We rent survey and inspection kit by the day, and I want a tube-shaped camera drone in the range: two rotors on one axis, launched and caught by hand. Our customers are roofers, insurers and site managers. They fly in rain, drop things and never read the manual. We'd take 2,000 a year. It has to weigh 249 g ready to fly, because under 250 g the paperwork for our customers is much lighter. Folded, it goes into a case pocket 310 x 90 x 60 mm.

I need half an hour in the air per battery. Our depots charge 7.4 V lithium packs, so stay with that voltage, and keep the average draw to 35 W. It should reach 65 km/h so it gets home against the wind. It must meet IP55 and take a 17 g sideways knock on the battery. Customers change batteries themselves, with no tools, and one accidental press or bump must never release the battery. The main camera needs at least 10 megapixels, and the drone must judge how far away obstacles ahead are. Control runs over the mobile phone network, so there's no separate radio for people to lose.

Broken blades are our biggest repair on anything that flies, so a depot must be able to change one with hand tools. Aim for 900 dollars in parts and assembly at our volume. How you build it and who makes it is up to you.

The designer's answer:

Sizes are in mm and heights run up from the nose tip.

**1. What 249 g and 35 W leave**

Half an hour at 35 W takes 17.5 Wh. Two pouch cells of 2.4 Ah in series hold 7.4 × 2.4 = 17.8 Wh and weigh 62 g. Two round 18650 cells at about 47 g each would add 32 g, which the mass limit can't carry.

Hover sets the rotor size. At 2.44 N the ideal power of a 300 disc is 2.44^1.5 / √(2 × 1.225 × 0.0707) = 9.2 W, and a 200 disc would need half as much again. The fold sets the upper limit: the lower blade's tip hangs about 8 above the nose tip, so a much longer blade would stick out below the body.

The load cases are:
- a knock on the 83 g battery: 0.083 × 17 × 9.81 = 14 N
- the pull of a blade and its grip, taken as 3.7 g at radius 88.5 and 5,400 rpm: about 105 N

**2. Battery on top, cameras below**

A battery in the fuselage would need a door through the sealed body. On top it is free to the hand, and its mass balances the cameras and boards below the rotors. The price is that its current must pass the rotors.

**3. A mast that stands still**

A turning shaft would need slip rings for that current. So the mast is fixed and hollow, and each rotor runs round it on two 5 x 8 x 2.5 bearings.

It is a 420 stainless tube, 4.98 across with a 3.5 bore. The knock acts 130 above the clamp: 14 × 130 / 9.2 mm³ = 198 MPa. The lower circlip groove sees as much, 14 × 110 / 7.8 mm³, and both are low for steel at 45 HRC, which yields above 1,000 MPa: even tripled by the groove's notch they reach only 590. Stiffness decides the material. Twice the hover speed is 2 × 2,650 / 60 = 88 Hz, and a beam estimate puts the first bending mode at 130 to 160 Hz. Aluminium has a third of the stiffness and would bring that mode down towards 88 Hz.

**4. Motor electronics between the motors**

With the speed controllers in the fuselage, two supply leads and six motor leads would share the bore past the lower rotor. Eight leads of 1.5 need about 5.0, and there is 3.5. The controllers therefore sit in an aluminium can between the motors, fed through a slot in the mast. The can is bonded to both stator carriers and carries the bending past that slot.

**5. Direct drive**

Top speed is estimated at 4,700 rpm and 53 mN·m per rotor. A 1,200 rpm/V motor gives 8 mN·m/A, so it needs 7 A and 3.9 + 1.2 = 5.1 V. An 800 rpm/V winding would need about 7.7 V, more than the pack's nominal 7.4. The motor is rated for 55 mN·m and peaks at 85. That is bare at 72 km/h, but the 65 asked takes about 53 × (65 / 72)² = 43, so no reducer is needed.

A wave spring preloads each rotor with 13.4 × 0.8 = 11 N. At three times the drone's weight each rotor lifts under 4 N, so the lower one stays seated.

**6. Steering with one rotor**

Two swashplates would double the servos and links. Only the lower hub rocks. The upper hub has fixed pitch, climb comes from both speeds and yaw from their difference. This is the largest choice made for the cost aim.

At 12.5° and 4,700 rpm the blades resist with at most about 3 g × 21²/12 mm² × 492² × sin 25° = 11 mN·m. Over rods 16 apart and a horn of 3.4 that is about 2.4 mN·m per servo, against 40 rated. Air loads and friction come on top and need measuring.

A servo that stalls at the end of its travel pushes its rod with 70 / (3.4 × cos 30°) = 24 N. An acetal shank 1.4 thick would buckle at about 23 N, so the shanks are 2 thick, which bears (2 / 1.4)³ = 2.9 times the load.

**7. Blades that fold past each other**

The lower hinges lie 25.5 from the axis and the upper ones 35.5, so the upper blades hang outside the lower ones. Springs fold the blades and spin opens them. One grip serves all four places, which saves a mould.

The 105 N pull gives 105 / 7.6 mm² = 14 MPa on average in the grip's eyes, and about three times that at the hole's edge. Moist PA6-GF30 breaks at about 100, but the bush's press fit and repeated starts add to it: a cyclic spin test must show whether the eyes need thickening. Each blade is held by one M2 bolt and locknut. Carbon blades laid up by hand would be stiffer, but moulded nylon suits a part that gets broken often and has to be cheap.

**8. Seeing and talking from a 41-wide body**

Side by side, the stereo cameras could stand less than 40 apart. One above the other they stand 68 apart. The aluminium bar that carries them also cools the processor through fins in the front. The frame is glass-filled nylon, because a metal one would shade the antennas.

**9. A battery on two hooks**

Two sprung hooks reach 1.4 under lips on the dock, and both buttons must be pressed together. The hooks open in opposite directions, so a push from one side frees only one. Their 6° rake makes a pull draw them deeper. A knock across the narrow side is the worst: about 14 × 40 / 15 = 37 N, shared by the two hooks.

**10. Keeping rain out**

The shells meet in a lap joint along the back and butt in front between the openings, with sealant throughout. A silicone boot closes the gap round the swashplate, and gaskets seal the stereo bar, dock and contacts. The windings stay open to the air for cooling and are varnished.

**Making it at 2,000 a year**

- Shells, collar, bezel, dock and battery housing: injection-moulded polycarbonate, flame-retardant for the battery. Printing would avoid tools but costs more per piece and leaves a rougher surface to seal. The shells part at the seam, so their posts and ribs draw sideways.
- Frame, hubs, grips, blades and swashplate: moulded PA6-GF30. Pin holes, bearing seats and fold stops are machined afterwards.
- Links and rods: moulded acetal, which stretches over the balls.
- Seals: moulded silicone.
- Bells, carriers, can, stereo rings and dock hub: 6061, turned, with milling where needed. The stereo bar is milled.
- Fold bushes and swash cap: turned bronze. Swash ball, bearing collars and thrust collars: turned stainless steel. Fold springs: coiled stainless wire.
- Mast: sawn, machined, hardened, then ground for the bearings.
- Circuit boards: FR4, reflowed and varnished.
- Bought: motors, bearings, servos, cameras, cells, contacts, antennas and fasteners.

**Wiring**

An 18 AWG pair runs from the dock to the upper controller, and plug pins pass the current to the lower one. A thinner pair and two signal cables go on to the fuselage. Each antenna lead has a loop, so it can be plugged in with its shell laid aside.

**Assembly**

1. Test each stator with its controller on the bench.
2. Lock the upper stator group on the mast; add the upper rotor and dock.
3. Plug in the lower stator group and power the open stack. Only then bond the can.
4. Add the lower rotor, swashplate, boot and collar.
5. Clamp on the frame with its servos and flight board, then the computer board with the stereo bar.
6. Plug in the shells' leads and close the shells.
7. Pin on the blades and click on the battery.

**Service**

- Blade: one bolt and nut. A rotor's two blades must match in weight to 10 mg. Each is marked with its 10 mg class, so a new one of that class replaces a broken one alone.
- Fuselage: four screws, then fresh sealant.
- Speed controller: fuselage, swashplate and lower rotor come off, then the can is slit and replaced. This is slow, and I accept it for the stiffness and the seal.

**Check against the brief**

- Launch and catch by hand: missed. The blades can strike the hand until a fold-out handle is worked out: its length, its hinge and lock, a place clear of the camera's view, and which parts give up the weight for it.
- 249 g: to be tested. Parts are estimated at 241 g, leaving 8 g for wires, solder and glue. The handle, a guard for the battery's buttons, and a thicker mast if it comes to that, have no share in these; their weight must be saved on other parts. The boards are drawn without modem, converters and plugs, which must be weighed in too.
- Pocket: met without the handle, 275 x 81 x 50 folded. The handle must fold into what is left, 35 in length, 9 in width and 10 in depth.
- 7.4 V: met, 2 × 3.7 V in series.
- 35 W average: to be tested; hover is estimated at 27 W.
- 30 minutes: to be tested. At a full 35 W it empties the pack, with no reserve. The flight board therefore brings the drone back in time to be caught with a tenth left; half an hour then allows 17.8 × 0.9 / 0.5 = 32 W.
- 65 km/h: to be tested. The estimate is 72 on a good pack, and less as voltage falls. The mast's bending mode may bar the rotor speed that 65 takes.
- IP55: to be tested with dust and water jets, with the speed controllers watched first.
- 17 g knock: to be tested. The mast's stress is low, but dock, latches, clamp and frame are unproven.
- Battery change without tools: met. The battery fits either way round, so its contacts must be laid out to work both ways.
- No release by one accidental press or bump: missed. One button leaves the other hook engaged, but a hand round the battery can squeeze both, at 9.5 N each, and drop the drone: they need a guard or a second movement. That no bump frees the battery is to be tested.
- Camera: met, 12.3 megapixels.
- Obstacle distance and mobile link: to be tested.
- Blade change: met. A screwdriver and a spanner are enough. Unmarked, one broken blade would cost a matched pair; two blades of one 10 mg class differ by no more than the 10 mg that a pair may. Depots stock several classes, unwrapped, since ordinary air makes dry nylon about 2% heavier.
- 900 dollars: not costed. One swashplate, one grip and moulded blades serve it; quotes for 2,000 a year must show whether they suffice.
- Drops: not shown. The buyer must name a height; drop tests then decide what mast, shells and latches need.

Weak spots:
- Above about 3,900 rpm the rotors can meet the mast's bending mode; a tap test comes first. The flight board keeps the rotors below the speeds it finds; 65 km/h needs at least 65 / 72 × 4,700 = 4,240 rpm, and if that is barred, the mast must be thicker, with larger bearings, and heavier.
- At full power in still air the windings are estimated at 149 °C. Windings for 150 would have 1 in hand, so they are ordered for 180, which may cost more. The bonds of carriers, mast and can stand only 150, so the speed controllers also throttle the motors before these get that hot.
- The cells need 17.8 Wh / 62 g = 287 Wh/kg at 5 C, which few suppliers offer.
- A hand that launches or catches by the shells can be struck by the lower blades, which swing round 2 clear of them while folded and open only 16 above; on the battery it is 22 above the upper blades. A fold-out handle must keep it well below the nose, because the folded tips turn only 8 above that; it costs weight. Strikes on a dummy finger must show whether the blades also need soft edges, as a guard round them would fit neither the pocket nor the weight.

The model that follows has neither the handle nor a guard for the battery's buttons. I hold its release for both, and for the tap test that decides on the mast.

design.py (build123d, millimetres) builds the pieces and their assembly, and ends with product, the parts list, where each made piece names the folder of its shop programs. Its other words: bodies: what moves as one, the first standing still; joins: how the copies of a body hold; joints: a tree, each at 0 in the pose drawn; stops: copies that meet at the end of a range; loops: pins that close a linkage; springs: their two ends; cables: drawn only; order: each copy with the way it comes from, and how far; show: about six seconds of the product at work; stands: false if it is held, hung or bolted down; bends: pressed aside as the other moves; limbs: a latch, tab or flap that bends as part of its piece; yearly: how many are made in a year; spec: the ratings, loads, sizes and flows of such a product; drives: what moves each axis; balances: it walks, flies, swims or balances. Part 1 of 3:

FILE: design.py
"""Coaxial camera drone: battery and beacon on top, two direct-drive rotors on a fixed mast, cameras and computer below."""
import functools
import math

from build123d import *


ON_FLOOR = (Align.CENTER, Align.CENTER, Align.MIN)
HANGING = (Align.CENTER, Align.CENTER, Align.MAX)
SIDES = (1, -1)
DRAFT, LEAD = 0.7, 0.3  # on moulded posts and ribs; lead-in chamfers
BOND, PRESS = 0.04, 0.02  # on the diameter of a bonded and of a pressed seat
PILOT, CLEAR, BOSS = 1.3, 1.8, 3.4  # for 1.6 thread-forming screws
HEAD_WELL = 3.4
BOARD = 0.8

# Fuselage. Rows: height, half depth, radius of the front and rear arcs
WALL = 1.0
NOSE_ROWS = [(0, 5.5, 7), (1.2, 8, 9.5), (2.8, 10.3, 12), (5.3, 13, 15), (11, 16.8, 19.5), (17, 19.4, 22.5), (24, 21.5, 25)]
BARREL_ROWS = [NOSE_ROWS[-1], (38, 22.8, 28), (57, 24, 29.5), (75, 24.3, 29.2), (89, 23.8, 27.5), (103, 22.7, 23.6), (112, 22, 22.2)]
SHOULDER_ROWS = [BARREL_ROWS[-1], (114.2, 17.5, 17.6), (116, 17.5, 17.6)]
CHIN_Z, SHOULDER_Z, SHELL_TOP = NOSE_ROWS[-1][0], BARREL_ROWS[-1][0], SHOULDER_ROWS[-1][0]
NECK_R = SHOULDER_ROWS[-1][1] - WALL
FLOOR_LOW, FLOOR_HIGH = 14.5, 16.4  # the blade channel's floor, at chin and shoulder
CHANNEL = [(CHIN_Z - 2, 17.4), (97, 13.2), (104, 16.6), (SHELL_TOP + 2, 16.6)]  # height, half width of the floor
CHANNEL_LEAN = 0.3
CHEEK = [(5, 0), (10.6, 11), (FLOOR_LOW, CHIN_Z)]  # the arc that narrows the nose: half width, height
NOSE_DOWN, NOSE_RIM = 40, 1.5  # the camera's tilt, and the flat rim round its bezel
NOSE_BEVEL = (7, 9.5, 15, 11)  # its depth, and its run at the sides, above and below
NOSE = Plane((0, -12.6, 14.3), x_dir=(1, 0, 0), z_dir=(0, -math.cos(math.radians(NOSE_DOWN)), -math.sin(math.radians(NOSE_DOWN))))
BEZEL_W, BEZEL_L, NOSE_GLASS, GLASS_T = 17, 25.5, 14.8, 0.5  # the glass leaves the bezel a wall that fills
CAMERA_EARS, CAMERA_SEAT, LENS_D = 20, 8, 13.2  # M12 lens holder
STEREO_Z, STEREO_BASE = 70, 68
STEREO_EYES = [STEREO_Z + s * STEREO_BASE / 2 for s in SIDES]
EYE_D, EYE_L, EYE_GLASS, EYE_BORE, EYE_SEAT, EYE_GLASS_DEPTH, EYE_MOUTH = 9.6, 3.6, 6.5, 5.8, 0.4, 1.1, 0.8  # each window stands 0.3 clear of its lens
SLOT_W, SLOT_L = 7.4, 50
LAP, SCREW_FACE = 1.0, -3  # the halves' lap joint, and where their bosses meet
SHELL_SCREWS = [(-8.5, 104), (10.5, 77), (-5.5, 54), (10.5, 28)]  # y, z
PORT_Z, PORT_W, PORT_H, USB_W, USB_H = 39, 18, 8.5, 9, 3.3
PORT_X, COVER_T, STRAP_W, ANCHOR_Y, ANCHOR_D = 13.4, 0.8, 4, -12, 2
VENT_Y, VENT_Z, VENT_D, VENT_PATCH = 6.5, 66, 2, 6
KEY_Z, KEY_W, KEY_H, KEY_RIM, KEY_LIP, KEY_SKIN, KEY_STEM, KEY_PAD, KEY_GAP, SWITCH_H = 59, 11, 8, 0.8, 0.6, 0.6, 4, 1, 0.3, 9  # the power and stop key, on the back
FILM_W, FILM_L, FILM_T, SATELLITE_FILM = 8, 24, 0.2, (-7, 97)  # the antennas, and x and z of the one for satellites
COLLAR_D, COLLAR_H, COLLAR_BORE, COLLAR_TOP, HOOK_W = 36, 4, 25, 1.0, 8
COLLAR_LAND, COLLAR_PAD_W = 0.8, 14  # where the collar lies on the shells' flanks
BOOT_LIP, BOOT_LIP_T, BOOT_FLANGE = 0.8, 0.5, 14.4  # the boot's rim snaps into the collar like a grommet

# Stereo bar and heat sink: y of its faces
BAR_FRONT, BAR_BACK, BAR_PAD, BAR_W, BAR_END = -19.5, -18.5, -16.7, 10.4, 12
FIN_CREST, FIN_END, GROOVE_W, GROOVE_PITCH, GROOVE_FLOOR = -24.1, -23.2, 1, 2.1, -20.4
FIN_NOTCHES, NOTCH_L, NOTCH_FLOOR = (0.5, -21), 3.4, -21.5
BAR_POSTS, BAR_POST_D, CHIP, CHIP_H, PUTTY = 44, 4, 12, 1.2, 1
GASKET_SQUEEZE, CATCH_X, CATCH_T, CATCH_D = 0.45, 4.4, 1.2, 2.3

# Frame, servos and boards
FRAME_T, FRAME_LOW, FRAME_TOP, FRAME_KEYS = 1.5, 44.5, 107.2, (58, 102)
FLANGE_T, CROSS_T, CROSS_Y, BACKING_Z = 1.1, 2, 6.7, 72
FLANGE = [(0, 57), (FRAME_T, 57), (5.5, 72), (5, 86), (5, 93), (CROSS_Y, 96), (CROSS_Y, FRAME_TOP), (-5.2, FRAME_TOP), (-5.2, 100.5), (-11, 98), (-11, 85)]  # y, z; the rear edge dips under the servo's horn
CLAMP_L, CLAMP_SCREWS, CLAMP_T, CLAMP_GAP, MAST_KEY = 10, (9.6, 5), 2, 0.2, 1.3
SERVO_X, SERVO_Z, SERVO_W, SERVO_L, SERVO_END, SERVO_EAR, HORN = 5.5, 89, 8, 18, 4, 2, 3.4
SERVO_SCREWS = (SERVO_Z + SERVO_END + SERVO_EAR, SERVO_Z + SERVO_END - SERVO_L - SERVO_EAR)
POST_X, BOARD_W = 10.5, 26
COMPUTER_Y, COMPUTER_Z, COMPUTER_L, COMPUTER_HOLES = -14, 71, 55, (46.5, 95.5)
FLIGHT_Y, FLIGHT_Z, FLIGHT_L, FLIGHT_HOLES = 10.4, 52.5, 40, (46.5, 69.5)

# Mast and motors; heights of a motor count from the middle of the stack
MAST_D, MAST_BORE, MAST_FOOT, MAST_L = 5, 3.5, FRAME_TOP - CLAMP_L, 92.9
MAST_FIT = MAST_D - 0.02
MOUTH_D, MOUTH_L, MOUTH_SINK = 4, 2.5, 0.2  # each end of the bore is opened for a grommet
WIRE_SLOT, SLOT_AZIMUTH, LINING, DIMPLE, SET_L, SET_TIP, SET_R = (2.8, 6.6), -60, 0.5, 0.8, 2.5, 0.5, 2.05
MOTOR_Z, MOTOR_D, CAN_HALF, BELL_RIM = 153.5, 26.5, 9.1, 10.9
CAN_BORE, LID, CAN_SCREW = 25.1, 1.0, 3.7
CARRIER_L, CARRIER_BOSS, ARM_W, RIM_L, RIM_BORE, PAD_GAP = 5.6, 9, 3.6, 3.2, 23.2, 0.3
ESC_SCREW_R, ESC_SCREW_HOLE, ESC_D, ESC_BORE, STACK_PIN_D, STACK_SOCKET = 9.6, 4.7, 24.4, 6.4, 1, (2.2, 3.6)
CARRIER_ARMS, PHASE_ANGLES, PHASE_R, PHASE_D, PHASE_SLOT = (-90, 30, 150), (210, 225, 240), 9.2, 1.5, 2.5  # the motors' leads are 20 AWG
STATOR_D, STATOR_BORE, STATOR_H, STATOR_Z = 21.6, 10, 5, 10.6
RING_OD, RING_ID, RING_H = 25.3, 22.1, 5
BELL_H, BELL_WEB, BELL_HUB, BELL_HUB_D, NECK_D, NECK_TOP, NECK_BORE = 6.5, 0.5, 3.3, 9.4, 10, 15.1, 6.4
WINDOWS, WINDOW_R, WINDOW_W, WINDOW_ARC = 4, 8.9, 5, 40
BEARING_OD, BEARING_W, INNER_RING, RETAINER_L = 8, 2.5, 5.9, 0.4  # MR85ZZ
BEARING_SEAT = BEARING_OD - 0.01
WAVE_SPRING, WAVE_WELL, THRUST_T, THRUST_STEP = (6.2, 7.8, 2), 8.1, 0.4, 0.3  # bore, outside and fitted length of the spring that preloads a rotor
END_PLAY, NOSE_GAP = 0.25, 0.4  # a rotor's way to its stop; its hub has more to the carrier's nose, and its web 0.6 to the windings
CLIP_T, CLIP_GROOVE, CLIP_GROOVE_W, CLIP_BACK, CLIP_LUG, CLIP_GAP = 0.6, 4.8, 0.8, 1.1, (1.7, 2.5), 0.8  # DIN 471 for a shaft of 5
CLIP_Z = BELL_RIM + NECK_TOP + RETAINER_L
PIVOT, PIVOT_D, PIVOT_L, LOCK_PIN_L, PIVOT_BUSH = 10.7, 2, 6, 5, (3, 2)  # the hub's dowels, above the bell's rim
LOWER_Z, UPPER_Z = (MOTOR_Z + s * (BELL_RIM + PIVOT) for s in (-1, 1))

# Rotors
ROTOR_R = 150
LOWER_HINGE, UPPER_HINGE = 25.5, 35.5  # as near the mast as the folded blades allow
LOWER_FOLD, UPPER_FOLD = 85.5, 88  # folded, a lower blade turns 2 clear of the shells, and an upper blade 3.3 clear of it
LOWER_AZIMUTH, UPPER_AZIMUTH = 8, 52
HUB_T, HUB_X, HUB_Y, RAIL, HUB_WEB, WEB_T, PIN_D, FOLD_PIN_L, KNURL, NUT_H = 4.2, 8.8, 8, 1.9, 1.9, 2, 1.5, 12, 0.08, 2.2
GRIP_W, GRIP_NOSE, GRIP_T, GRIP_TAIL, GRIP_BOLT, TANG_T, TANG_R, BOLT_HOLE, BOLT_L, FLAP = 8, 6, 4.4, 4.4, 10, 2, 3.6, 2.2, 8, 8
TOE, TOE_H, TOE_LAND, LEDGE, FINGER, STOP_STOCK, FOLD_BUSH = 5.2, 3.1, 1, 2.8, (1.8, 6, 2.1), 0.2, 2.5  # the fold's stop, and the grip's bush
SPRING_WIRE, SPRING_R, SPRING_TURNS, SPRING_PITCH, SPRING_LEG, SPRING_ROOM, SPRING_FREE = 0.4, 1.7, 8, 0.42, 4, 4, -156
# Blade rows: share of the span, chord, pitch, thickness
ROOT_ROWS = [(0, 6.6, 0, 1.8), (0.04, 9.4, 7, 1.85), (0.08, 16.8, 15.5, 1.85), (0.12, 23, 18.7, 1.75), (0.17, 25, 18.7, 1.6)]
BLADE_ROWS = [ROOT_ROWS[-1], (0.38, 23.2, 14.2, 1.35), (0.59, 21, 11.5, 1.2), (0.8, 18.5, 9.6, 1.1), (1, 15.8, 8, 1.05)]
BLADE_START, CAMBER, TAIL, EDGE = 3, 0.04, 0.8, 0.3  # the tail stays thick enough to fill until its last millimetre

# Swashplate
SWASH_Z, SWASH_BALL, SWASH_BEARING, SWASH_RING, SWASH_TILT = 123, 7.6, (10, 15, 4), 17, 12.5
BALL_FOOT, BALL_NECK, BALL_TOP = -2.6, 5.7, MOTOR_Z - CLIP_Z - CLIP_T - SWASH_Z
LINK_R, LINK_L, LINK_W, LINK_PIN_L = 10.5, LOWER_Z - SWASH_Z, 2.4, 6
BALL_D, BALL_STAND, EYE_OD, EYE_T, EYE_THROAT = 3, 2.4, 4.6, 1.4, 2.84
ARM_X, ROD_Y, ARM_DROP, ARM_T, ARM_END = 8, 10, 10.5, 3.2, 3.2
GUIDE_D, GUIDE_Y, GUIDE_TIP, GUIDE_PLAY, GUIDE_TOP = 2, 9.6, 13, 0.25, 114.8
CAP_THREAD, CAP_PITCH, CAP_TOP, CAP_SEAT, CAP_NECK, CAP_FOOT, CAP_SLOT = 9, 0.5, -1.2, -2, -2.8, -5, (1, 0.5)
ROD_L = math.hypot(SWASH_Z - ARM_DROP - SERVO_Z, SERVO_X + HORN - ARM_X)
ROD_LEAN = math.degrees(math.asin((SERVO_X + HORN - ARM_X) / ROD_L))
STUD_FACE = ROD_Y - BALL_STAND
STUD_L, STUD_HOLE, STUD_THREAD, HORN_T = 3.2, 4.6, 3.8, 2

# Dock and battery; heights count from the deck. Rows: height, half width, half depth, radius of the ends, corner radius
DECK_Z, SKIN, DOCK_WALL = 197, 1.0, 1.15
BOWL_ROWS = [(-14, 6, 7, 9, 3), (-13.1, 7.9, 11, 14, 2.9), (-11.4, 10.2, 15.5, 20, 2.7), (-9, 12.4, 19.3, 26, 2.5)]
LENS_ROWS = [BOWL_ROWS[-1], (-4.3, 16.2, 23.5, 34, 2)]
CASE_ROWS = [LENS_ROWS[-1], (9.5, 12.2, 22.8, 34, 2.2), (78, 10.7, 21, 32, 3)]
BOWL_FOOT, BOWL_RIM, LENS_TOP, CASE_TOP = BOWL_ROWS[0][0], BOWL_ROWS[-1][0], LENS_ROWS[-1][0], CASE_ROWS[-1][0]
RIM_LAND, LENS_T, LENS_LEDGE, GASKET_W = 0.6, 1.5, 2.4, 1.1
END_TAB, SIDE_TAB = (7.4, 4, 5.7), (11, 8, 4)  # foot, top, height
LIP_Y, LIP_Z, GROOVE_Y, SIDE_TAB_X, DOCK_LEAD = 20.5, 4.55, 22, 12.7, 0.65
HUB_D, HUB_L, HUB_FLANGE, HUB_SCALLOP, HUB_SCREW_R, DOCK_SCREW_Y = 9, 7.6, (18.6, 1.6), 12, 7.5, 14.5
HUB_SCREW_ANGLES, HUB_SET, HUB_SET_ANGLES = (90, 210, 330), 6.1, (30, 150)
HUB_SEAT = HUB_D + 0.1
BEACON_Z, BEACON_BOARD, WELL_FLOOR = -3.4, (24, 38, 6), -1.5
CONTACTS, CONTACT_PITCH, CONTACT_BLOCK, CONTACT_REACH, SEAL_WALL = 6, 2.5, (3.4, 15.4), 2, 1.0
PACK_Z, PACK_BOARD, PACK_SCREW_Y, PLINTH_T, PLINTH_NOTCHES, HOOD_T = 5, (14.8, 31.2, 1), 13.8, 1.2, ((-15, -8), (-1.5, 4), (8, 15)), 0.15
CELL_T, CELL_W, CELL_L, CELL_EDGE, CELL_Z = 7.5, 34, 60, 1.5, 10.2  # pouch cell 753460
SEPARATOR, PAD, PAD_CORNER, PAD_RIB, BEAD, BEAD_AT = (24, 50, 2.5), (17.5, 36, 3), 3, 4.5, (1.4, 3), (5.6, 1.25)
CELL_X = (CELL_T + SEPARATOR[2]) / 2
TAB_X, TAB_Y, TAB_T, TAB_FOOT, STRIP_W = 3.8, 11.5, 0.15, 3, 5
BUTTON_Z, BUTTON_W, BUTTON_H, BUTTON_DISH = 19.2, 10, 16, 0.45
LEAF_Y, LEAF_T, LEAF_W, LEAF_ROOT, LEAF_TOP, HOOK_STEM, HOOK_FOOT = LIP_Y - 0.1, (1.2, 2.5), BUTTON_W + 1, 38, 50, 7, 1.5
BARB, BARB_PLAY, BARB_RAKE = 1.5, 0.15, math.tan(math.radians(6))  # the rake draws a loaded hook deeper under its lip


# ---------------------------------------------------------------- shared shapes

def turned(points):
    """A solid of revolution about z from (radius, height) corners."""
    with BuildPart() as part:
        with BuildSketch(Plane.XZ):
            Polygon(*points, align=None)
        revolve(axis=Axis.Z)
    return part.part


def sleeve(bore, outside, length):
    return turned([(bore / 2, 0), (outside / 2, 0), (outside / 2, length), (bore / 2, length)])


def box(xs, ys, zs):
    """A block between two limits along each axis."""
    return Solid.make_box(*(abs(b - a) for a, b in (xs, ys, zs)), Plane((min(xs), min(ys), min(zs))))


def post(at, way, d, length, draft=DRAFT):
    """A round boss or core pin that is d across at its free end."""
    return Solid.make_cone(d / 2 + length * math.tan(math.radians(draft)), d / 2, length, Plane(at, z_dir=way)) if draft else Solid.make_cylinder(d / 2, length, Plane(at, z_dir=way))


def rib(plane, width, thickness, height):
    """A drafted rib that stands on the plane and has these sizes at its crest."""
    grow = 2 * height * math.tan(math.radians(DRAFT))
    with BuildPart() as part:
        with BuildSketch(plane):
            Rectangle(width + grow, thickness + grow)
        extrude(amount=height, taper=DRAFT)
    return part.part


def inward(points, depth):
    """A (size, height) outline that rises, moved square to itself toward the axis."""
    moved = []
    for k, (size, z) in enumerate(points):
        (a, za), (b, zb) = points[max(k - 1, 0)], points[min(k + 1, len(points) - 1)]
        run = math.hypot(b - a, zb - za)
        moved.append((size - depth * (zb - za) / run, z + depth * (b - a) / run))
    return moved


# ---------------------------------------------------------------- fuselage

def floor_x(z):
    return FLOOR_LOW + (FLOOR_HIGH - FLOOR_LOW) * (z - CHIN_Z) / (SHOULDER_Z - CHIN_Z)


def barrel_section(z, depth, radius):
    tip = math.sqrt(2 * radius * depth - depth**2)
    with BuildSketch(Plane.XY.offset(z)) as section:
        with BuildLine():
            ThreePointArc((-tip, 0), (0, -depth), (tip, 0))
            ThreePointArc((tip, 0), (0, depth), (-tip, 0))
        make_face()
    return section.sketch


def flank_cuts(inset):
    """What is taken off the right flank: the blade channel and the cheek of the nose."""
    outlines = []
    for out in (0, 18):
        edge = [(floor_x(z) - inset + out, half + inset + out * CHANNEL_LEAN, z) for z, half in CHANNEL]
        outlines.append(Wire.make_polygon(edge + [(x, -y, z) for x, y, z in edge[::-1]]))
    low, middle, high = CHEEK
    with BuildPart() as cheek:
        with BuildSketch(Plane.XZ):
            with BuildLine():
                arc = [(low[0] - 1.2 * inset, low[1]), (middle[0] - 1.07 * inset, middle[1]), (high[0] - inset, high[1])]
                ThreePointArc(*arc)
                Polyline(arc[-1], (30, CHIN_Z + 4), (30, -1), (arc[0][0], -1), arc[0])
            make_face()
        extrude(amount=30, both=True)
    return [Solid.make_loft(outlines, ruled=True), cheek.part]


def nose_cut(inset):
    """What is taken off the nose to leave the camera's oval face."""
    rim = 2 * (NOSE_RIM - 0.3 * inset)
    with BuildPart() as mound:
        for depth, side, above, below in ((0, 0, 0, 0), NOSE_BEVEL):
            with BuildSketch(NOSE.offset(-inset - depth)):
                with Locations((0, (above - below) / 2)):
                    SlotOverall(BEZEL_L + rim + above + below, BEZEL_W + rim + 2 * side, rotation=90)
        loft()
    return NOSE * box((-30, 30), (-40, 40), (-inset - 6, 20)) - mound.part


@functools.cache
def hull(inset=0.0):
    """The fuselage as one solid, or the room that lies so far inside its skin."""
    nose = inward([(d, z) for z, d, r in NOSE_ROWS], inset)
    nose = [(z, d, r - (d0 - d)) for (d, z), (_, d0, r) in zip(nose, NOSE_ROWS)]
    barrel = [(z, d - inset, r - inset) for z, d, r in BARREL_ROWS]
    nose[0], nose[-1] = (inset, *nose[0][1:]), barrel[0]
    shoulder = [(z - drop * inset, d - inset, r - inset) for (z, d, r), drop in zip(SHOULDER_ROWS, (0.62, 0.62, -1))]
    barrel[-1] = shoulder[0]
    with BuildPart() as part:
        for rows in (nose, barrel, shoulder):
            loft([barrel_section(*row) for row in rows], ruled=rows is shoulder)
        for cut in flank_cuts(inset):
            add(cut, mode=Mode.SUBTRACT)
            add(cut.rotate(Axis.Z, 180), mode=Mode.SUBTRACT)
        add(nose_cut(inset), mode=Mode.SUBTRACT)
    return part.part


def key_prism(grow, near, far):
    """The power key's outline, drawn out between two places along y."""
    with BuildPart() as prism:
        with BuildSketch(Plane.XZ.offset(-near)):
            with Locations((0, KEY_Z)):
                SlotOverall(KEY_W + 2 * grow, KEY_H + 2 * grow)
        extrude(amount=near - far)
    return prism.part


def shell_openings(reach=0):
    """The openings that both halves share: stereo rings, slot, nose bezel and power key."""
    with BuildPart() as front:
        with BuildSketch(Plane.XZ.offset(20)):
            with Locations(*[(0, z) for z in STEREO_EYES]):
                Circle(EYE_D / 2 + 0.2)
            with Locations((0, STEREO_Z)):
                SlotOverall(SLOT_L + 0.3, SLOT_W + 0.3, rotation=90)
        extrude(amount=6 + reach)
    with BuildPart() as nose:
        with BuildSketch(NOSE.offset(-WALL - 0.1)):
            SlotOverall(BEZEL_L + 0.1, BEZEL_W + 0.1, rotation=90)
        extrude(amount=2 + reach)
    return [front.part, nose.part, key_prism(0, 20, 26 + reach)]


def shell_ribs(side):
    """Two keys for the frame, and two catches that hold the stereo bar against its gasket."""
    wall = lambda x, y, z: Plane((side * x, y, z), x_dir=(0, 1, 0), z_dir=(-side, 0, 0))
    ribs = []
    for z in FRAME_KEYS:
        foot = floor_x(z) - WALL / 2
        ribs.append(rib(wall(foot, FRAME_T / 2, z), FRAME_T + 1, 1.0, 2.2))
        ribs += [rib(wall(foot, FRAME_T / 2 + s * (FRAME_T / 2 + 0.6), z), 1.0, 6, 2.2) for s in SIDES]
    seat, clear = BAR_BACK + 0.02, BAR_END / 2 + 0.3
    with BuildPart() as room:
        with BuildSketch():
            Polygon((0, -30), (clear, -30), (clear, seat), (CATCH_X + 0.4, seat), (CATCH_X, seat + 0.3), (0, seat + 0.3), align=None)
            mirror(about=Plane.YZ)
        extrude(amount=SHELL_TOP)
    for z, s in zip(STEREO_EYES, SIDES):
        ribs.append((rib(wall(18, BAR_BACK + CATCH_D - 4, z + s * 1.4), 8, CATCH_T, 18 - CATCH_X) & hull(WALL / 2)) - room.part)
    return ribs


def screw_wells(grow=0):
    """The wells for the screw heads in the right half."""
    return [post((20, y, z), (-1, 0, 0), HEAD_WELL + 2 * grow, 20 - SCREW_FACE - 1.4 + grow, 0.6) for y, z in SHELL_SCREWS]


def port_recess(grow=0):
    with BuildPart() as recess:
        with BuildSketch(Plane.YZ.offset(PORT_X - grow)):
            with Locations((0, PORT_Z)):
                SlotOverall(PORT_W + 2 * grow, PORT_H + 2 * grow)
            with Locations((ANCHOR_Y / 2, PORT_Z)):
                SlotCenterToCenter(-ANCHOR_Y, STRAP_W + 0.2 + 2 * grow)
        extrude(amount=3)
    return recess.part


@functools.cache
def make_left_shell():
    # The seam between the halves runs through the front openings
    with BuildPart() as part:
        add(hull() & box((-30, 0), (-30, 30), (-1, 120)))
        add(hull(WALL / 2 + 0.02) & box((-1, LAP), (2, 30), (-1, SHOULDER_Z - 1)))
        add(hull(WALL), mode=Mode.SUBTRACT)
        add(shell_openings(), mode=Mode.SUBTRACT)
        add(shell_ribs(-1))
        for y, z in SHELL_SCREWS:
            foot = floor_x(z) - WALL / 2
            add(post((-foot, y, z), (1, 0, 0), BOSS, foot + SCREW_FACE))
            add(post((SCREW_FACE, y, z), (-1, 0, 0), PILOT - 0.06, 6, 0.55), mode=Mode.SUBTRACT)
    return part.part


@functools.cache
def make_right_shell():
    with BuildPart() as part:
        add(hull() & box((0, 30), (-30, 30), (-1, 120)))
        add(hull(WALL / 2 - 0.02) & box((-1, LAP + 0.1), (1.9, 30), (-1, SHOULDER_Z - 0.9)), mode=Mode.SUBTRACT)
        add(hull(WALL), mode=Mode.SUBTRACT)
        add(shell_openings(), mode=Mode.SUBTRACT)
        add(shell_ribs(1))
        for y, z in SHELL_SCREWS:
            foot = floor_x(z) - WALL / 2
            add(post((foot, y, z), (-1, 0, 0), HEAD_WELL + 2, foot - SCREW_FACE, 0.6))
            add(post((SCREW_FACE, y, z), (1, 0, 0), CLEAR, 2, 0), mode=Mode.SUBTRACT)
        add(port_recess(1.0) & box((0, floor_x(PORT_Z) - WALL / 2), (-20, 20), (0, 60)))
        add(screw_wells() + [port_recess()], mode=Mode.SUBTRACT)
        with BuildSketch(Plane.YZ.offset(PORT_X)):
            with Locations((0, PORT_Z)):
                SlotOverall(USB_W + 0.1, USB_H + 0.1)
            with Locations((ANCHOR_Y, PORT_Z)):
                Circle(ANCHOR_D / 2)
        extrude(amount=-2, mode=Mode.SUBTRACT)
        add(post((floor_x(VENT_Z) + 1, VENT_Y, VENT_Z), (-1, 0, 0), VENT_D, WALL + 2, 0), mode=Mode.SUBTRACT)
    return part.part


def make_collar():
    rim, top, bore, ledge = COLLAR_D / 2, COLLAR_H - COLLAR_TOP, COLLAR_BORE / 2, COLLAR_H - BOOT_LIP_T
    with BuildPart() as part:
        with BuildSketch(Plane.XZ) as section:
            Polygon((bore, top - BOOT_LIP_T), (BOOT_FLANGE, top - BOOT_LIP_T), (BOOT_FLANGE + BOOT_LIP_T, top), (rim - 1.3, top), (rim - 1.3, 0), (rim, 0), (rim, COLLAR_H), (bore + BOOT_LIP, COLLAR_H), (bore + BOOT_LIP, ledge), (bore, ledge), align=None)
            fillet(section.vertices().group_by(Axis.X)[-1].sort_by(Axis.Y)[-1], 1)
            fillet(section.vertices().group_by(Axis.X)[-1].sort_by(Axis.Y)[0], 0.4)
        revolve(axis=Axis.Z)
        # Two hooks lie under the shells' shoulder
        inner, outer = NECK_R - 1.1, NECK_R - 0.05
        hooks = turned([(inner - 0.15, top + 0.5), (inner, -4.2), (NECK_R + 0.9, -4.2), (NECK_R + 0.9, -3), (outer, -2.5), (outer, 0), (NECK_R + 0.7, 0), (NECK_R + 0.7, top + 0.5)])
        add(hooks & box((-HOOK_W / 2, HOOK_W / 2), (-20, 20), (-5, 5)))
        # Two pads inside the skirt lie on the shells' flat flanks, so the sealant has a land all round
        pads = sleeve(2 * (floor_x(SHELL_TOP) - COLLAR_LAND), COLLAR_D - 2, top)
        add(pads & box((-20, 20), (-COLLAR_PAD_W / 2, COLLAR_PAD_W / 2), (-5, 5)))
    return part.part


def make_nose_bezel():
    with BuildPart() as part:
        with BuildSketch():
            SlotOverall(BEZEL_L, BEZEL_W, rotation=90)
        extrude(amount=-WALL - 0.2)
        # Flange and camera posts
        with BuildSketch(Plane.XY.offset(-WALL)):
            SlotOverall(BEZEL_L + 1.3, BEZEL_W - 4, rotation=90)
        extrude(amount=-0.8)
        for s in SIDES:
            add(post((0, s * CAMERA_EARS / 2, -WALL), (0, 0, -1), BOSS, CAMERA_SEAT - WALL))
            add(post((0, s * CAMERA_EARS / 2, -CAMERA_SEAT), (0, 0, 1), PILOT, 5, 0), mode=Mode.SUBTRACT)
        Cylinder(LENS_D / 2 + 0.15, 6, mode=Mode.SUBTRACT)
        Cylinder((NOSE_GLASS + 0.1) / 2, GLASS_T + 0.1, align=HANGING, mode=Mode.SUBTRACT)
    return part.part


def bar_outline():
    with BuildSketch() as outline:
        Rectangle(BAR_W, STEREO_BASE)
        with GridLocations(0, STEREO_BASE, 1, 2):
            Circle(BAR_END / 2)
        fillet(outline.vertices().filter_by(lambda v: abs(abs(v.X) - BAR_W / 2) < 0.01), 4)
    return outline.sketch


def make_stereo_bar():
    """Carries both stereo cameras and cools the processor. Its z points forward, from the flange's front."""
    up = lambda y: BAR_FRONT - y
    with BuildPart() as part:
        extrude(bar_outline(), amount=up(BAR_BACK))
        with BuildSketch():
            SlotOverall(SLOT_L, SLOT_W, rotation=90)
        extrude(amount=up(FIN_CREST) + 1)
        with BuildSketch(Plane.YZ):
            with BuildLine():
                crest = ThreePointArc((-SLOT_L / 2, up(FIN_END)), (0, up(FIN_CREST)), (SLOT_L / 2, up(FIN_END)))
                Polyline(crest @ 1, (SLOT_L / 2, 10), (-SLOT_L / 2, 10), crest @ 0)
            make_face()
        extrude(amount=SLOT_W, both=True, mode=Mode.SUBTRACT)
        with BuildSketch(Plane.XY.offset(up(GROOVE_FLOOR))):
            with GridLocations(GROOVE_PITCH, 0, 3, 1):
                Rectangle(GROOVE_W, SLOT_L + 2)
        extrude(amount=6, mode=Mode.SUBTRACT)
        with BuildSketch(Plane.XY.offset(up(NOTCH_FLOOR))):
            with Locations(*[(0, y) for y in FIN_NOTCHES]):
                Rectangle(2 * GROOVE_PITCH, NOTCH_L)
        extrude(amount=6, mode=Mode.SUBTRACT)
        with BuildSketch(Plane.XY.offset(up(BAR_BACK))):
            Rectangle(BAR_W, CHIP)
        extrude(amount=BAR_BACK - BAR_PAD)
        for s in SIDES:
            foot = up(COMPUTER_Y - BOARD)
            add(post((0, s * BAR_POSTS / 2, foot), (0, 0, 1), BAR_POST_D, up(BAR_BACK) - foot, 0))
            add(post((0, s * BAR_POSTS / 2, foot), (0, 0, 1), 1.6, 4.4, 0), mode=Mode.SUBTRACT)
        with GridLocations(0, STEREO_BASE, 1, 2):
            Cylinder(EYE_BORE / 2, 6, mode=Mode.SUBTRACT)
            Cylinder((EYE_D + BOND) / 2, EYE_SEAT, align=HANGING, mode=Mode.SUBTRACT)
    return part.part


BAR = Plane((0, BAR_FRONT, STEREO_Z), x_dir=(1, 0, 0), z_dir=(0, -1, 0))


def make_front_gasket():
    # Squeezed between the bar and the shells
    with BuildPart() as part:
        with BuildSketch():
            add(bar_outline())
            SlotOverall(SLOT_L, SLOT_W, rotation=90, mode=Mode.SUBTRACT)
            with GridLocations(0, STEREO_BASE, 1, 2):
                Circle(EYE_D / 2, mode=Mode.SUBTRACT)
        extrude(amount=6)
        add(BAR.to_local_coords(hull(WALL - GASKET_SQUEEZE)), mode=Mode.INTERSECT)
    return part.part


def make_stereo_ring():
    out, seat, step = EYE_D / 2, (EYE_GLASS + 0.1) / 2, EYE_L - EYE_GLASS_DEPTH
    return turned([(EYE_BORE / 2, 0), (out, 0), (out, EYE_L - 0.2), (out - 0.2, EYE_L), (seat + EYE_MOUTH, EYE_L), (seat, EYE_L - EYE_MOUTH), (seat, step), (EYE_BORE / 2, step)])


def make_port_cover():
    # Plugs the socket, has a notch for a fingernail, and hangs on a strap whose barb is pulled through the shell
    stem = ANCHOR_D / 2 + 0.05
    with BuildPart() as part:
        with BuildSketch():
            SlotOverall(PORT_W - 0.2, PORT_H - 0.2)
            with Locations((ANCHOR_Y / 2, 0)):
                SlotCenterToCenter(-ANCHOR_Y, STRAP_W)
            with Locations((PORT_W / 2 + 1, 0)):
                Circle(3, mode=Mode.SUBTRACT)
        extrude(amount=COVER_T)
        with BuildSketch():
            SlotOverall(8.6, 2.8)
            SlotOverall(7, 1.2, mode=Mode.SUBTRACT)
        extrude(amount=-2.5)
        with Locations((ANCHOR_Y, 0)):
            add(turned([(0, 0), (stem, 0), (stem, -1), (stem + 0.5, -1), (stem + 0.5, -1.3), (0.6, -2.8), (0, -2.8)]))
    return part.part


_, KEY_Y, BACK_R = min(BARREL_ROWS, key=lambda row: abs(row[0] - KEY_Z))


def within_back(inset):
    """The room that lies so far inside the shells' back, at the power key."""
    return post((0, KEY_Y - BACK_R, 0), (0, 0, 1), 2 * (BACK_R - inset), SHELL_TOP, 0)


def make_power_key():
    # Silicone, 60 Shore A. The shells close in the groove round its rim, as on a grommet. The flight board's tall switch stands close behind its thin face,
    # and clicks when the pad has gone in 0.7: 0.3 of gap, 0.25 of travel and 0.15 in the rubber. The pad is then still 0.3 above the rim
    root, tip = KEY_Y + KEY_SKIN / 2, FLIGHT_Y + BOARD + SWITCH_H + KEY_GAP
    with BuildPart() as part:
        for grow, outer, inner in ((KEY_LIP, -KEY_SKIN, 0.05), (0.15, 0, WALL), (1, WALL - 0.05, WALL + KEY_RIM)):
            add((key_prism(grow, 20, 26) & within_back(outer)) - within_back(inner))
        add(key_prism(-KEY_RIM, 20, 26) & within_back(0), mode=Mode.SUBTRACT)
        add(post((0, root, KEY_Z), (0, -1, 0), KEY_STEM, root - tip, 2.5))
        add(post((0, root, KEY_Z), (0, 1, 0), KEY_STEM, KEY_SKIN / 2 + KEY_PAD, 10))
    return part.part


# ---------------------------------------------------------------- frame and cyclic control

CLAMP_Z = FRAME_TOP - CLAMP_L / 2
CLAMP_HOLES = [(s * CLAMP_SCREWS[0] / 2, CLAMP_Z + t * CLAMP_SCREWS[1] / 2) for s in SIDES for t in SIDES]


def frame_flanges():
    (front, _), (back, _), low, top = min(FLANGE), max(FLANGE), FRAME_KEYS[0], FRAME_TOP - 0.2
    with BuildPart() as flanges:
        for s in SIDES:
            for way, reach in zip(SIDES, (back, front)):
                add(rib(Plane((s * POST_X, FRAME_T / 2, (low + top) / 2), x_dir=(1, 0, 0), z_dir=(0, way, 0)), FLANGE_T, top - low, abs(reach - FRAME_T / 2)))
        with BuildSketch(Plane.YZ):
            Polygon(*FLANGE, align=None)
        extrude(amount=POST_X + FLANGE_T, both=True, mode=Mode.INTERSECT)
    return flanges.part


GUIDE_X = GUIDE_D + GUIDE_PLAY / 2


def make_frame():
    # Holds the mast, the servos and two boards
    edge = lambda z: floor_x(z) - WALL - 0.05
    with BuildPart() as part:
        with BuildSketch(Plane.XZ):
            Polygon((-edge(FRAME_LOW), FRAME_LOW), (edge(FRAME_LOW), FRAME_LOW), (edge(FRAME_TOP), FRAME_TOP), (-edge(FRAME_TOP), FRAME_TOP), align=None)
            with Locations((0, SERVO_Z + SERVO_END - SERVO_L / 2)):
                Rectangle(2 * SERVO_X + SERVO_W + 0.4, SERVO_L + 0.4, mode=Mode.SUBTRACT)
            with Locations((0, MAST_FOOT - 3)):
                Rectangle(MAST_D, 6, mode=Mode.SUBTRACT)
            with Locations((0, sum(FLIGHT_HOLES) / 2 + 0.5)):
                RectangleRounded(17, 21, 3, mode=Mode.SUBTRACT)
            with Locations(*[(s * edge(z), z) for z in FRAME_KEYS for s in SIDES]):
                Rectangle(3.6, 1.2, mode=Mode.SUBTRACT)
        extrude(amount=-FRAME_T)
        # Two cross ribs and two flanges carry the mast's bending down to the shells' keys; the upper rib stays 0.3 clear of the servo rods at full nod
        add([rib(Plane((0, 0.5, CLAMP_Z + s * (CLAMP_L - CROSS_T - 0.4) / 2), x_dir=(1, 0, 0), z_dir=(0, 1, 0)), 2 * POST_X, CROSS_T, CROSS_Y - 0.5) for s in SIDES])
        add(frame_flanges())
        add(post((0, 0, MAST_FOOT), (0, 0, 1), MAST_D + 2 * FRAME_T, CLAMP_L, 0) & box((-9, 9), (0, 9), (0, 200)))
        add(post((0, 0, MAST_FOOT), (0, 0, 1), MAST_FIT, CLAMP_L, 0), mode=Mode.SUBTRACT)
        add(post((0, MAST_D / 2 + 0.5, CLAMP_Z), (0, -1, 0), MAST_KEY - 0.1, 1.05, 0))
        # Two prongs on the upper rib guide the swashplate's pin, and keep the plate from turning
        root = FRAME_TOP - CROSS_T - 0.2
        add(box((-GUIDE_X - GUIDE_D / 2, GUIDE_X + GUIDE_D / 2), (MAST_D / 2 + 0.5, GUIDE_Y), (root, FRAME_TOP)))
        add([post((s * GUIDE_X, GUIDE_Y, root), (0, 0, 1), GUIDE_D, GUIDE_TOP - root, 0) for s in SIDES])
        # This post backs the computer board behind its processor
        add(post((0, 0.5, BACKING_Z), (0, -1, 0), BOSS - 1.2, 0.5 - COMPUTER_Y))
        bosses = [((x, 0, z), 1, CROSS_Y, -1) for x, z in CLAMP_HOLES]
        bosses += [((s * SERVO_X, FRAME_T, z), -1, 5.2, -1) for z in SERVO_SCREWS for s in SIDES]
        bosses += [((s * POST_X, 0.5, z), -1, 0.5 - COMPUTER_Y, 5.5) for z in COMPUTER_HOLES for s in SIDES]
        bosses += [((s * POST_X, 0.5, z), 1, FLIGHT_Y - 0.5, 5.5) for z in FLIGHT_HOLES for s in SIDES]
        add([post(at, (0, way, 0), BOSS - 0.2, length) for at, way, length, _ in bosses])
        for (x, y, z), way, length, deep in bosses:
            add(post((x, y + way * length, z), (0, -way, 0), PILOT, deep if deep > 0 else length, 0), mode=Mode.SUBTRACT)
    return part.part


def make_mast_clamp():
    with BuildPart() as part:
        with BuildSketch(Plane.XZ.offset(CLAMP_GAP)):
            RectangleRounded(CLAMP_SCREWS[0] + 4.4, CLAMP_L, 1.5)
        extrude(amount=CLAMP_T)
        add(post((0, 0, -CLAMP_L / 2), (0, 0, 1), MAST_D + 2.4, CLAMP_L, 0) & box((-9, 9), (-9, -CLAMP_GAP), (-9, 9)))
        Cylinder(MAST_FIT / 2, CLAMP_L, mode=Mode.SUBTRACT)
        with Locations(Plane.XZ), GridLocations(*CLAMP_SCREWS, 2, 2):
            Cylinder(CLEAR / 2, 10, mode=Mode.SUBTRACT)
    return part.part


SEAT_R, SEAT_H, SEAT_STOCK, BEARING_HALF = SWASH_BALL / 2 + 0.03, 1.6, 0.2, SWASH_BEARING[2] / 2
SEAT_LIP, CAP_LIP, CAP_THROAT = (math.sqrt(SEAT_R**2 - z**2) for z in (SEAT_H, CAP_TOP, CAP_SEAT))
SLEEVE_R = (SWASH_BEARING[0] - BOND) / 2
THREAD_TOP, THROAT_FOOT, SWASH_FOOT = CAP_NECK + 0.3, CAP_FOOT - 0.3, -ARM_DROP - ARM_T / 2
SWASH_STUDS = [(s * ARM_X, STUD_FACE, -ARM_DROP) for s in SIDES]


def make_swash_body(drilled=True):
    """The half of the swashplate that doesn't turn: a sleeve through the bearing that hangs on the ball, an arm for each rod, and the guide's pin."""
    foot, half, stock = SWASH_FOOT, ARM_END / 2, 0 if drilled else SEAT_STOCK
    seat, lip, shoulder, bore = SEAT_R - stock, SEAT_LIP - stock, CAP_TOP - stock, (CAP_THREAD - CAP_PITCH) / 2 - stock
    throat = [(bore, THREAD_TOP), (CAP_THREAD / 2, THREAD_TOP), (CAP_THREAD / 2, THROAT_FOOT)] if drilled else [(bore, THROAT_FOOT)]
    with BuildPart() as part:
        with BuildSketch(Plane.XZ):
            with BuildLine():
                RadiusArc((lip, SEAT_H), (seat, 0), SEAT_R)
                Polyline((seat, 0), (seat, shoulder), (bore, shoulder), *throat, (CAP_THREAD / 2 + 0.1, THROAT_FOOT - 0.3), (5.5, foot), (6.5, foot), (6.5, -ARM_DROP),
                         (5.6, -BEARING_HALF), (SLEEVE_R, -BEARING_HALF), (SLEEVE_R, BEARING_HALF - LEAD), (SLEEVE_R - LEAD, BEARING_HALF), (lip, BEARING_HALF), (lip, SEAT_H))
            make_face()
        revolve(axis=Axis.Z)
        with BuildSketch(Plane.XY.offset(foot)):
            Polygon((0, -2.5), (5.5, -2.5), (ARM_X + half, 2.6), (ARM_X + half, STUD_FACE), (ARM_X - half, STUD_FACE), (3, 5), (0, 5), align=None)
            mirror(about=Plane.YZ)
            Circle(6, mode=Mode.SUBTRACT)
        extrude(amount=ARM_T)
        add(post((0, 5.8, -ARM_DROP), (0, 1, 0), GUIDE_D, GUIDE_TIP - 5.8, 0))
        if drilled:
            add([post(at, (0, -1, 0), 1.6, STUD_HOLE, 0) for at in SWASH_STUDS], mode=Mode.SUBTRACT)
    return part.part


CAP_NOSE, CAP_MOUTH = CAP_THREAD - 0.7, 7.6


def make_swash_cap():
    # The ball's lower seat: it is screwed home against a shoulder in the body, which leaves the ball 0.03 of play all round
    out = CAP_THREAD / 2
    with BuildPart() as part:
        with BuildSketch(Plane.XZ):
            with BuildLine():
                RadiusArc((CAP_LIP, CAP_TOP), (CAP_THROAT, CAP_SEAT), SEAT_R)
                Polyline((CAP_THROAT, CAP_SEAT), (CAP_MOUTH / 2, CAP_FOOT), (out, CAP_FOOT), (out, CAP_NECK), (CAP_NOSE / 2, CAP_NECK + out - CAP_NOSE / 2), (CAP_NOSE / 2, CAP_TOP), (CAP_LIP, CAP_TOP))
            make_face()
        revolve(axis=Axis.Z)
        with Locations((0, 0, CAP_FOOT)):
            Box(CAP_THREAD + 1, *CAP_SLOT, align=ON_FLOOR, mode=Mode.SUBTRACT)
    return part.part


def make_swash_ball():
    # Its neck butts on the lower rotor's circlip, so ball and hub take their height from one face.
    # Its seat and the hollow above the cap are packed with waterproof PTFE grease before the cap goes in, which keeps rain out of the fuselage
    with BuildPart() as part:
        Sphere(SWASH_BALL / 2)
        Cylinder(BALL_NECK / 2, BALL_TOP, align=ON_FLOOR)
        add(slab(BALL_FOOT, BALL_TOP), mode=Mode.INTERSECT)
        Cylinder(MAST_D / 2, 10, mode=Mode.SUBTRACT)
    return part.part


def make_swash_ring(bored=True):
    # The links hold it down, and its lip holds the bearing on the body's shoulder
    seat, out, lip, half = (SWASH_BEARING[1] + (BOND if bored else -0.4)) / 2, SWASH_RING / 2, SWASH_BEARING[1] / 2 - 0.5, BEARING_HALF
    with BuildPart() as part:
        add(turned([(seat, -half), (out, -half), (out, half + 0.4), (out - 0.4, half + 0.8), (lip, half + 0.8), (lip, half), (seat, half)]))
        for s in SIDES:
            add(post((0, s * (out - 0.5), 0), (0, s, 0), 1.7, LINK_R - out + 0.5, 0))
            with Locations((0, s * LINK_R)):
                Sphere(BALL_D / 2, rotation=(90, 0, 0))
    return part.part


def ball_socket():
    """The hollow of an eye, along y: its throat stretches a twentieth as it snaps over a ball."""
    with BuildPart() as socket:
        Sphere(BALL_D / 2 + 0.02, rotation=(90, 0, 0))
        Cylinder(EYE_THROAT / 2, BALL_D, rotation=(90, 0, 0))
    return socket.part


def make_pitch_link(drilled=True):
    """Pinned in the hub at its origin, snapped on the ring's ball below."""
    with BuildPart() as part:
        Cylinder(1.7, LINK_W, rotation=(0, 90, 0))
        with BuildSketch(Plane.XZ):
            with Locations((0, -LINK_L / 2)):
                Rectangle(LINK_W, LINK_L)
            with Locations((0, -LINK_L)):
                Circle(EYE_OD / 2)
        extrude(amount=EYE_T / 2, both=True)
        with Locations((0, 0, -LINK_L)):
            add(ball_socket(), mode=Mode.SUBTRACT)
        if drilled:
            Cylinder((PIN_D + 0.05) / 2, LINK_W, rotation=(0, 90, 0), mode=Mode.SUBTRACT)
    return part.part


def make_servo_rod():
    # An eye at each end snaps on a ball
    with BuildPart() as part:
        with BuildSketch(Plane.XZ) as outline:
            with Locations((0, ROD_L / 2)):
                Rectangle(2, ROD_L)
            with Locations((0, 0), (0, ROD_L)):
                Circle(EYE_OD / 2)
            fillet(outline.vertices().filter_by(lambda v: abs(abs(v.X) - 1) < 0.01), 2)
        extrude(amount=EYE_T / 2, both=True)
        # The shank is thicker than the eyes, so that a stalled servo doesn't buckle it
        add(box((-1, 1), (-1, 1), (3.2, ROD_L - 3.2)))
        with Locations((0, 0, 0), (0, 0, ROD_L)):
            add(ball_socket(), mode=Mode.SUBTRACT)
    return part.part


BOOT_T, BOOT_FOLD, BOOT_SPAN, BOOT_DEEP, BOOT_TOP = 0.55, 8.8, 5.4, 2.5, 0.9

def make_boot():
    """Soft silicone, 40 Shore A: its deep fold closes the collar, and its sleeve is stretched over the swash body. Its origin is the collar's underside."""
    inner, outer, edge = BOOT_FOLD - BOOT_SPAN / 2, BOOT_FOLD + BOOT_SPAN / 2, -BOOT_T / 2
    groove, lip, ledge, under = COLLAR_BORE / 2 + 0.1, COLLAR_BORE / 2 + BOOT_LIP, COLLAR_TOP - BOOT_LIP_T, -BOOT_LIP_T - BOOT_T
    with BuildPart() as part:
        with BuildSketch(Plane.XZ):
            with BuildLine():
                Polyline((outer, edge), (groove - BOOT_T - 0.05, 0.2), (groove - BOOT_T, COLLAR_TOP), (lip, COLLAR_TOP), (lip, ledge), (groove, ledge),
                         (groove, -BOOT_LIP_T), (BOOT_FLANGE, -BOOT_LIP_T), (BOOT_FLANGE, under), (outer + BOOT_T - 0.1, under))
                ThreePointArc((outer + BOOT_T - 0.1, under), (BOOT_FOLD, -BOOT_DEEP - BOOT_T), (inner - BOOT_T, -BOOT_T))
                Polyline((inner - BOOT_T, -BOOT_T), (inner - BOOT_T - 0.2, BOOT_TOP), (inner - 0.15, BOOT_TOP), (inner, edge))
                ThreePointArc((inner, edge), (BOOT_FOLD, -BOOT_DEEP), (outer, edge))
            make_face()
        revolve(axis=Axis.Z)
    return part.part


# ---------------------------------------------------------------- mast and motors

# Where the set screws seat: the angle round the mast, and the height
DIMPLES = [(s * 90, MOTOR_Z + s * (CAN_HALF - CAN_SCREW)) for s in SIDES] + [(angle, DECK_Z + BOWL_FOOT + HUB_SET) for angle in HUB_SET_ANGLES]
DIMPLE_R = SET_R + (DIMPLE - SET_TIP) / 2
CLIP_GROOVES = [MOTOR_Z - MAST_FOOT + s * (CLIP_Z + CLIP_T - CLIP_GROOVE_W / 2) for s in SIDES]
MAST_ENDS = [Pos(0, 0, MAST_L), Rot(180, 0, 0)]


def wire_slot(grow):
    with BuildSketch() as slot:
        SlotOverall(WIRE_SLOT[1] + 2 * grow, WIRE_SLOT[0] + 2 * grow, rotation=90)
    return slot.sketch


def make_mast():
    """Its x runs through the slot for the wires."""
    with BuildPart() as part:
        Cylinder(MAST_FIT / 2, MAST_L, align=ON_FLOOR)
        chamfer(part.edges().filter_by(GeomType.CIRCLE), 0.1)
        Cylinder(MAST_BORE / 2, MAST_L, align=ON_FLOOR, mode=Mode.SUBTRACT)
        # A seat for a grommet in each end
        mouth = turned([(0, 0), (MOUTH_D / 2 + MOUTH_SINK, 0), (MOUTH_D / 2, -MOUTH_SINK), (MOUTH_D / 2, -MOUTH_L), (0, -MOUTH_L - 0.3 * MOUTH_D)])
        add([end * mouth for end in MAST_ENDS], mode=Mode.SUBTRACT)
        # The way out for the wires, the hole for the frame's key, a cone seat for each set screw and a groove for each circlip
        extrude(Plane.YZ * Pos(0, MOTOR_Z - MAST_FOOT) * wire_slot(0), amount=MAST_D, both=True, mode=Mode.SUBTRACT)
        add(post((0, 0, CLAMP_Z - MAST_FOOT), polar(1, 90 - SLOT_AZIMUTH, 0), MAST_KEY, MAST_D, 0), mode=Mode.SUBTRACT)
        seat = turned([(0, -0.6), (DIMPLE / 2, -0.6), (DIMPLE / 2, 0), (DIMPLE / 2 + 0.5, 0.5), (0, 0.5)])
        add([Plane(polar(DIMPLE_R, angle - SLOT_AZIMUTH, z - MAST_FOOT), z_dir=polar(1, angle - SLOT_AZIMUTH, 0)) * seat for angle, z in DIMPLES], mode=Mode.SUBTRACT)
        add([Pos(0, 0, z - CLIP_GROOVE_W / 2) * sleeve(CLIP_GROOVE, MAST_D + 1, CLIP_GROOVE_W) for z in CLIP_GROOVES], mode=Mode.SUBTRACT)
    return part.part


def make_mast_grommet():
    # Lines an end of the mast: its throat grips the wires, and its flare carries them round their bend, clear of the steel
    out, throat, rim = MOUTH_D / 2 + 0.03, MOUTH_D / 2 - LINING, MAST_FIT / 2
    return turned([(throat, -MOUTH_L), (out, -MOUTH_L), (out, -MOUTH_SINK), (out + MOUTH_SINK, 0), (rim, 0), (rim, LINING), (rim - LINING, LINING), (throat + MOUTH_SINK, 0), (throat, -1)])


def make_slot_grommet():
    # Lines one mouth of the mast's slot, and keeps the wires off its edges
    with BuildPart() as part:
        for grow, bore, outside in ((0.05, MAST_BORE, MAST_FIT), (0.4, MAST_FIT, MAST_FIT + 2 * LINING)):
            blank = extrude(Plane.YZ * wire_slot(grow), amount=MAST_D, mode=Mode.PRIVATE)
            add(blank & Pos(0, 0, -WIRE_SLOT[1]) * sleeve(bore, outside, 2 * WIRE_SLOT[1]))
        extrude(Plane.YZ * wire_slot(-LINING), amount=MAST_D, mode=Mode.SUBTRACT)
    return part.part


def polar(radius, angle, z=None):
    x, y = radius * math.cos(math.radians(angle)), radius * math.sin(math.radians(angle))
    return (x, y) if z is None else (x, y, z)


STATOR_SEAT = STATOR_Z - CAN_HALF
NOSE_TOP = BELL_RIM + BELL_HUB - CAN_HALF - NOSE_GAP
THRUST_Z, THRUST_SKIRT = BELL_RIM + BELL_HUB - THRUST_STEP - THRUST_T, WAVE_SPRING[2] - END_PLAY
WELL_DEPTH = CAN_HALF + NOSE_TOP - THRUST_Z + WAVE_SPRING[2]
SPIGOT = CAN_BORE - 0.05
CAN_SCREW_HEAD, CAN_HEAD_D = MOTOR_D / 2 - 0.05, 3.8


def countersink(at, out):
    """For the can's screws, whose heads lie at that point."""
    return Solid.make_cone(0.9, 2.4, 1.5, Plane(at, z_dir=out).offset(0.9 - CAN_HEAD_D / 2))


def carrier_star():
    with BuildSketch() as star:
        Circle(CARRIER_BOSS / 2)
        for angle in CARRIER_ARMS:
            Rectangle(MOTOR_D / 2, ARM_W, rotation=angle, align=(Align.MIN, Align.CENTER))
        fillet(star.vertices().filter_by(lambda v: abs(math.hypot(v.X, v.Y) - CARRIER_BOSS / 2) < 0.01 and abs(v.Y) > 0.01), 3)
        Circle(SPIGOT / 2, mode=Mode.INTERSECT)
    return star.sketch


def phase_slot(width):
    with BuildSketch() as slot:
        SlotArc(Edge.make_circle(PHASE_R, start_angle=PHASE_ANGLES[0], end_angle=PHASE_ANGLES[-1]), width)
    return slot.sketch


def carrier_bays():
    with BuildSketch() as bays:
        Circle(RIM_BORE / 2)
        add(carrier_star(), mode=Mode.SUBTRACT)
        fillet(bays.vertices().filter_by(lambda v: abs(math.hypot(v.X, v.Y) - RIM_BORE / 2) < 0.01 and abs(v.Y) > 0.01), 1.5)
    return bays.sketch


PAD_CUT = 10


def carrier(lid_d):
    """A lid of the can, with the stator's seat and the spring's well on top, and below three arms and a rim that is bonded in the can. Its origin is the lid's outer face."""
    bore, seat, out = MAST_D / 2, (STATOR_BORE - BOND) / 2, SPIGOT / 2
    with BuildPart() as part:
        add(turned([(bore, -RIM_L), (out, -RIM_L), (out, -LID), *[(lid_d / 2, -LID)] * (lid_d > SPIGOT), (lid_d / 2, -0.2), (lid_d / 2 - 0.2, 0), (seat + 0.6, 0), (seat + 0.6, STATOR_SEAT), (seat, STATOR_SEAT),
                    (seat, NOSE_TOP - LEAD), (seat - LEAD, NOSE_TOP), (WAVE_WELL / 2, NOSE_TOP), (WAVE_WELL / 2, NOSE_TOP - WELL_DEPTH), (bore, NOSE_TOP - WELL_DEPTH)]))
        extrude(Plane.XY.offset(-RIM_L) * carrier_star(), amount=RIM_L - CARRIER_L)
        extrude(Plane.XY.offset(-RIM_L) * carrier_bays(), amount=RIM_L - LID, dir=(0, 0, 1), mode=Mode.SUBTRACT)
        # The board lies on two arms, and on a thermal pad on the third
        with BuildSketch(Plane.XY.offset(-CARRIER_L)):
            with Locations((0, -PAD_CUT)):
                SlotCenterToCenter(2 * PAD_CUT, PAD_CUT, rotation=90)
        extrude(amount=PAD_GAP, mode=Mode.SUBTRACT)
        Cylinder(bore, 20, mode=Mode.SUBTRACT)
        # One tapped hole takes the set screw and, behind it, the can's screw
        add(post((0, 0, -CAN_SCREW), (0, -1, 0), 2, MOTOR_D, 0), mode=Mode.SUBTRACT)
        add(countersink((0, -CAN_SCREW_HEAD, -CAN_SCREW), (0, -1, 0)), mode=Mode.SUBTRACT)
        add([post(polar(ESC_SCREW_R, angle, -CARRIER_L), (0, 0, 1), 1.6, ESC_SCREW_HOLE, 0) for angle in CARRIER_ARMS[1:]], mode=Mode.SUBTRACT)
        extrude(phase_slot(PHASE_SLOT), amount=2, both=True, mode=Mode.SUBTRACT)
    return part.part


def make_stator_carrier():
    return carrier(MOTOR_D)


def make_lower_carrier():
    # It has no flange: the can slides over it from below, once the stack is wired
    return carrier(SPIGOT)


def make_lead_grommet():
    # Grips and seals a motor's three leads in the carrier's lid
    with BuildPart() as part:
        extrude(phase_slot(PHASE_SLOT + 0.3), amount=LID, dir=(0, 0, -1))
        extrude(Plane.XY.offset(-LID) * phase_slot(PHASE_SLOT + 1.3), amount=1, dir=(0, 0, -1))
        with Locations(*[polar(PHASE_R, angle) for angle in PHASE_ANGLES]):
            Cylinder(PHASE_D / 2 - 0.1, 6, mode=Mode.SUBTRACT)
    return part.part


def make_motor_can():
    # Bonded on both carriers, it is a splint that takes the bending past the mast's slot
    bore, out, top = CAN_BORE / 2, MOTOR_D / 2, CAN_HALF - LID
    with BuildPart() as part:
        add(turned([(bore, -CAN_HALF), (out - 0.2, -CAN_HALF), (out, 0.2 - CAN_HALF), (out, top - 0.1), (out - 0.1, top), (bore + LEAD, top), (bore, top - 0.25)]))
        for s in SIDES:
            add(countersink((0, s * CAN_SCREW_HEAD, s * (CAN_HALF - CAN_SCREW)), (0, s, 0)), mode=Mode.SUBTRACT)
    return part.part


def bell(hole, holes):
    """The motor's rotor, with so many holes across the neck that carries a hub. Its origin is its rim."""
    out, ring, seat, web = MOTOR_D / 2, (RING_OD + BOND) / 2, BEARING_SEAT / 2, BELL_H - BELL_WEB
    with BuildPart() as part:
        add(turned([(ring, LEAD), (ring + LEAD, 0), (out, 0), (out, BELL_H - 0.5), (out - 0.5, BELL_H), (NECK_D / 2, BELL_H), (NECK_D / 2, NECK_TOP - LEAD), (NECK_D / 2 - LEAD, NECK_TOP), (seat + LEAD, NECK_TOP), (seat, NECK_TOP - LEAD),
                    (seat, NECK_TOP - BEARING_W), (NECK_BORE / 2, NECK_TOP - BEARING_W), (NECK_BORE / 2, BELL_HUB + BEARING_W), (seat, BELL_HUB + BEARING_W), (seat, BELL_HUB + LEAD), (seat + LEAD, BELL_HUB),
                    (BELL_HUB_D / 2, BELL_HUB), (BELL_HUB_D / 2, web), (ring - 0.4, web), (ring - 0.4, RING_H), (ring, RING_H)]))
        with BuildSketch(Plane.XY.offset(web)):
            for k in range(WINDOWS):
                SlotArc(Edge.make_circle(WINDOW_R, start_angle=-WINDOW_ARC / 2, end_angle=WINDOW_ARC / 2).rotate(Axis.Z, 45 + 90 * k), WINDOW_W)
        extrude(amount=BELL_WEB, mode=Mode.SUBTRACT)
        add([post((0, 0, PIVOT), polar(1, 360 * k / holes, 0), hole, NECK_D, 0) for k in range(holes)], mode=Mode.SUBTRACT)
    return part.part


def make_bell():
    # The lower hub rocks in two bushes
    return bell(PIVOT_BUSH[0] - PRESS, 2)


def make_upper_bell():
    # The upper hub is pressed on and pinned crosswise, which fixes its pitch
    return bell(PIVOT_D, 4)


def make_bearing_collar():
    return sleeve(MAST_D, INNER_RING + 0.3, RETAINER_L)


def make_thrust_collar():
    # Brings the wave spring's push to a bearing's inner ring. Its skirt is the rotor's end stop: it meets the well's floor while all that turns is still clear
    bore, out, step, top = MAST_D / 2, WAVE_WELL / 2 - 0.1, INNER_RING / 2, THRUST_T + THRUST_STEP
    return turned([(bore, -THRUST_SKIRT), (step, -THRUST_SKIRT), (step, 0), (out, 0), (out, THRUST_T), (step, THRUST_T), (step, top), (bore, top)])


# ---------------------------------------------------------------- rotors

FORK, HUB_BORE = GRIP_W / 2 + 0.1, NECK_D - 0.03
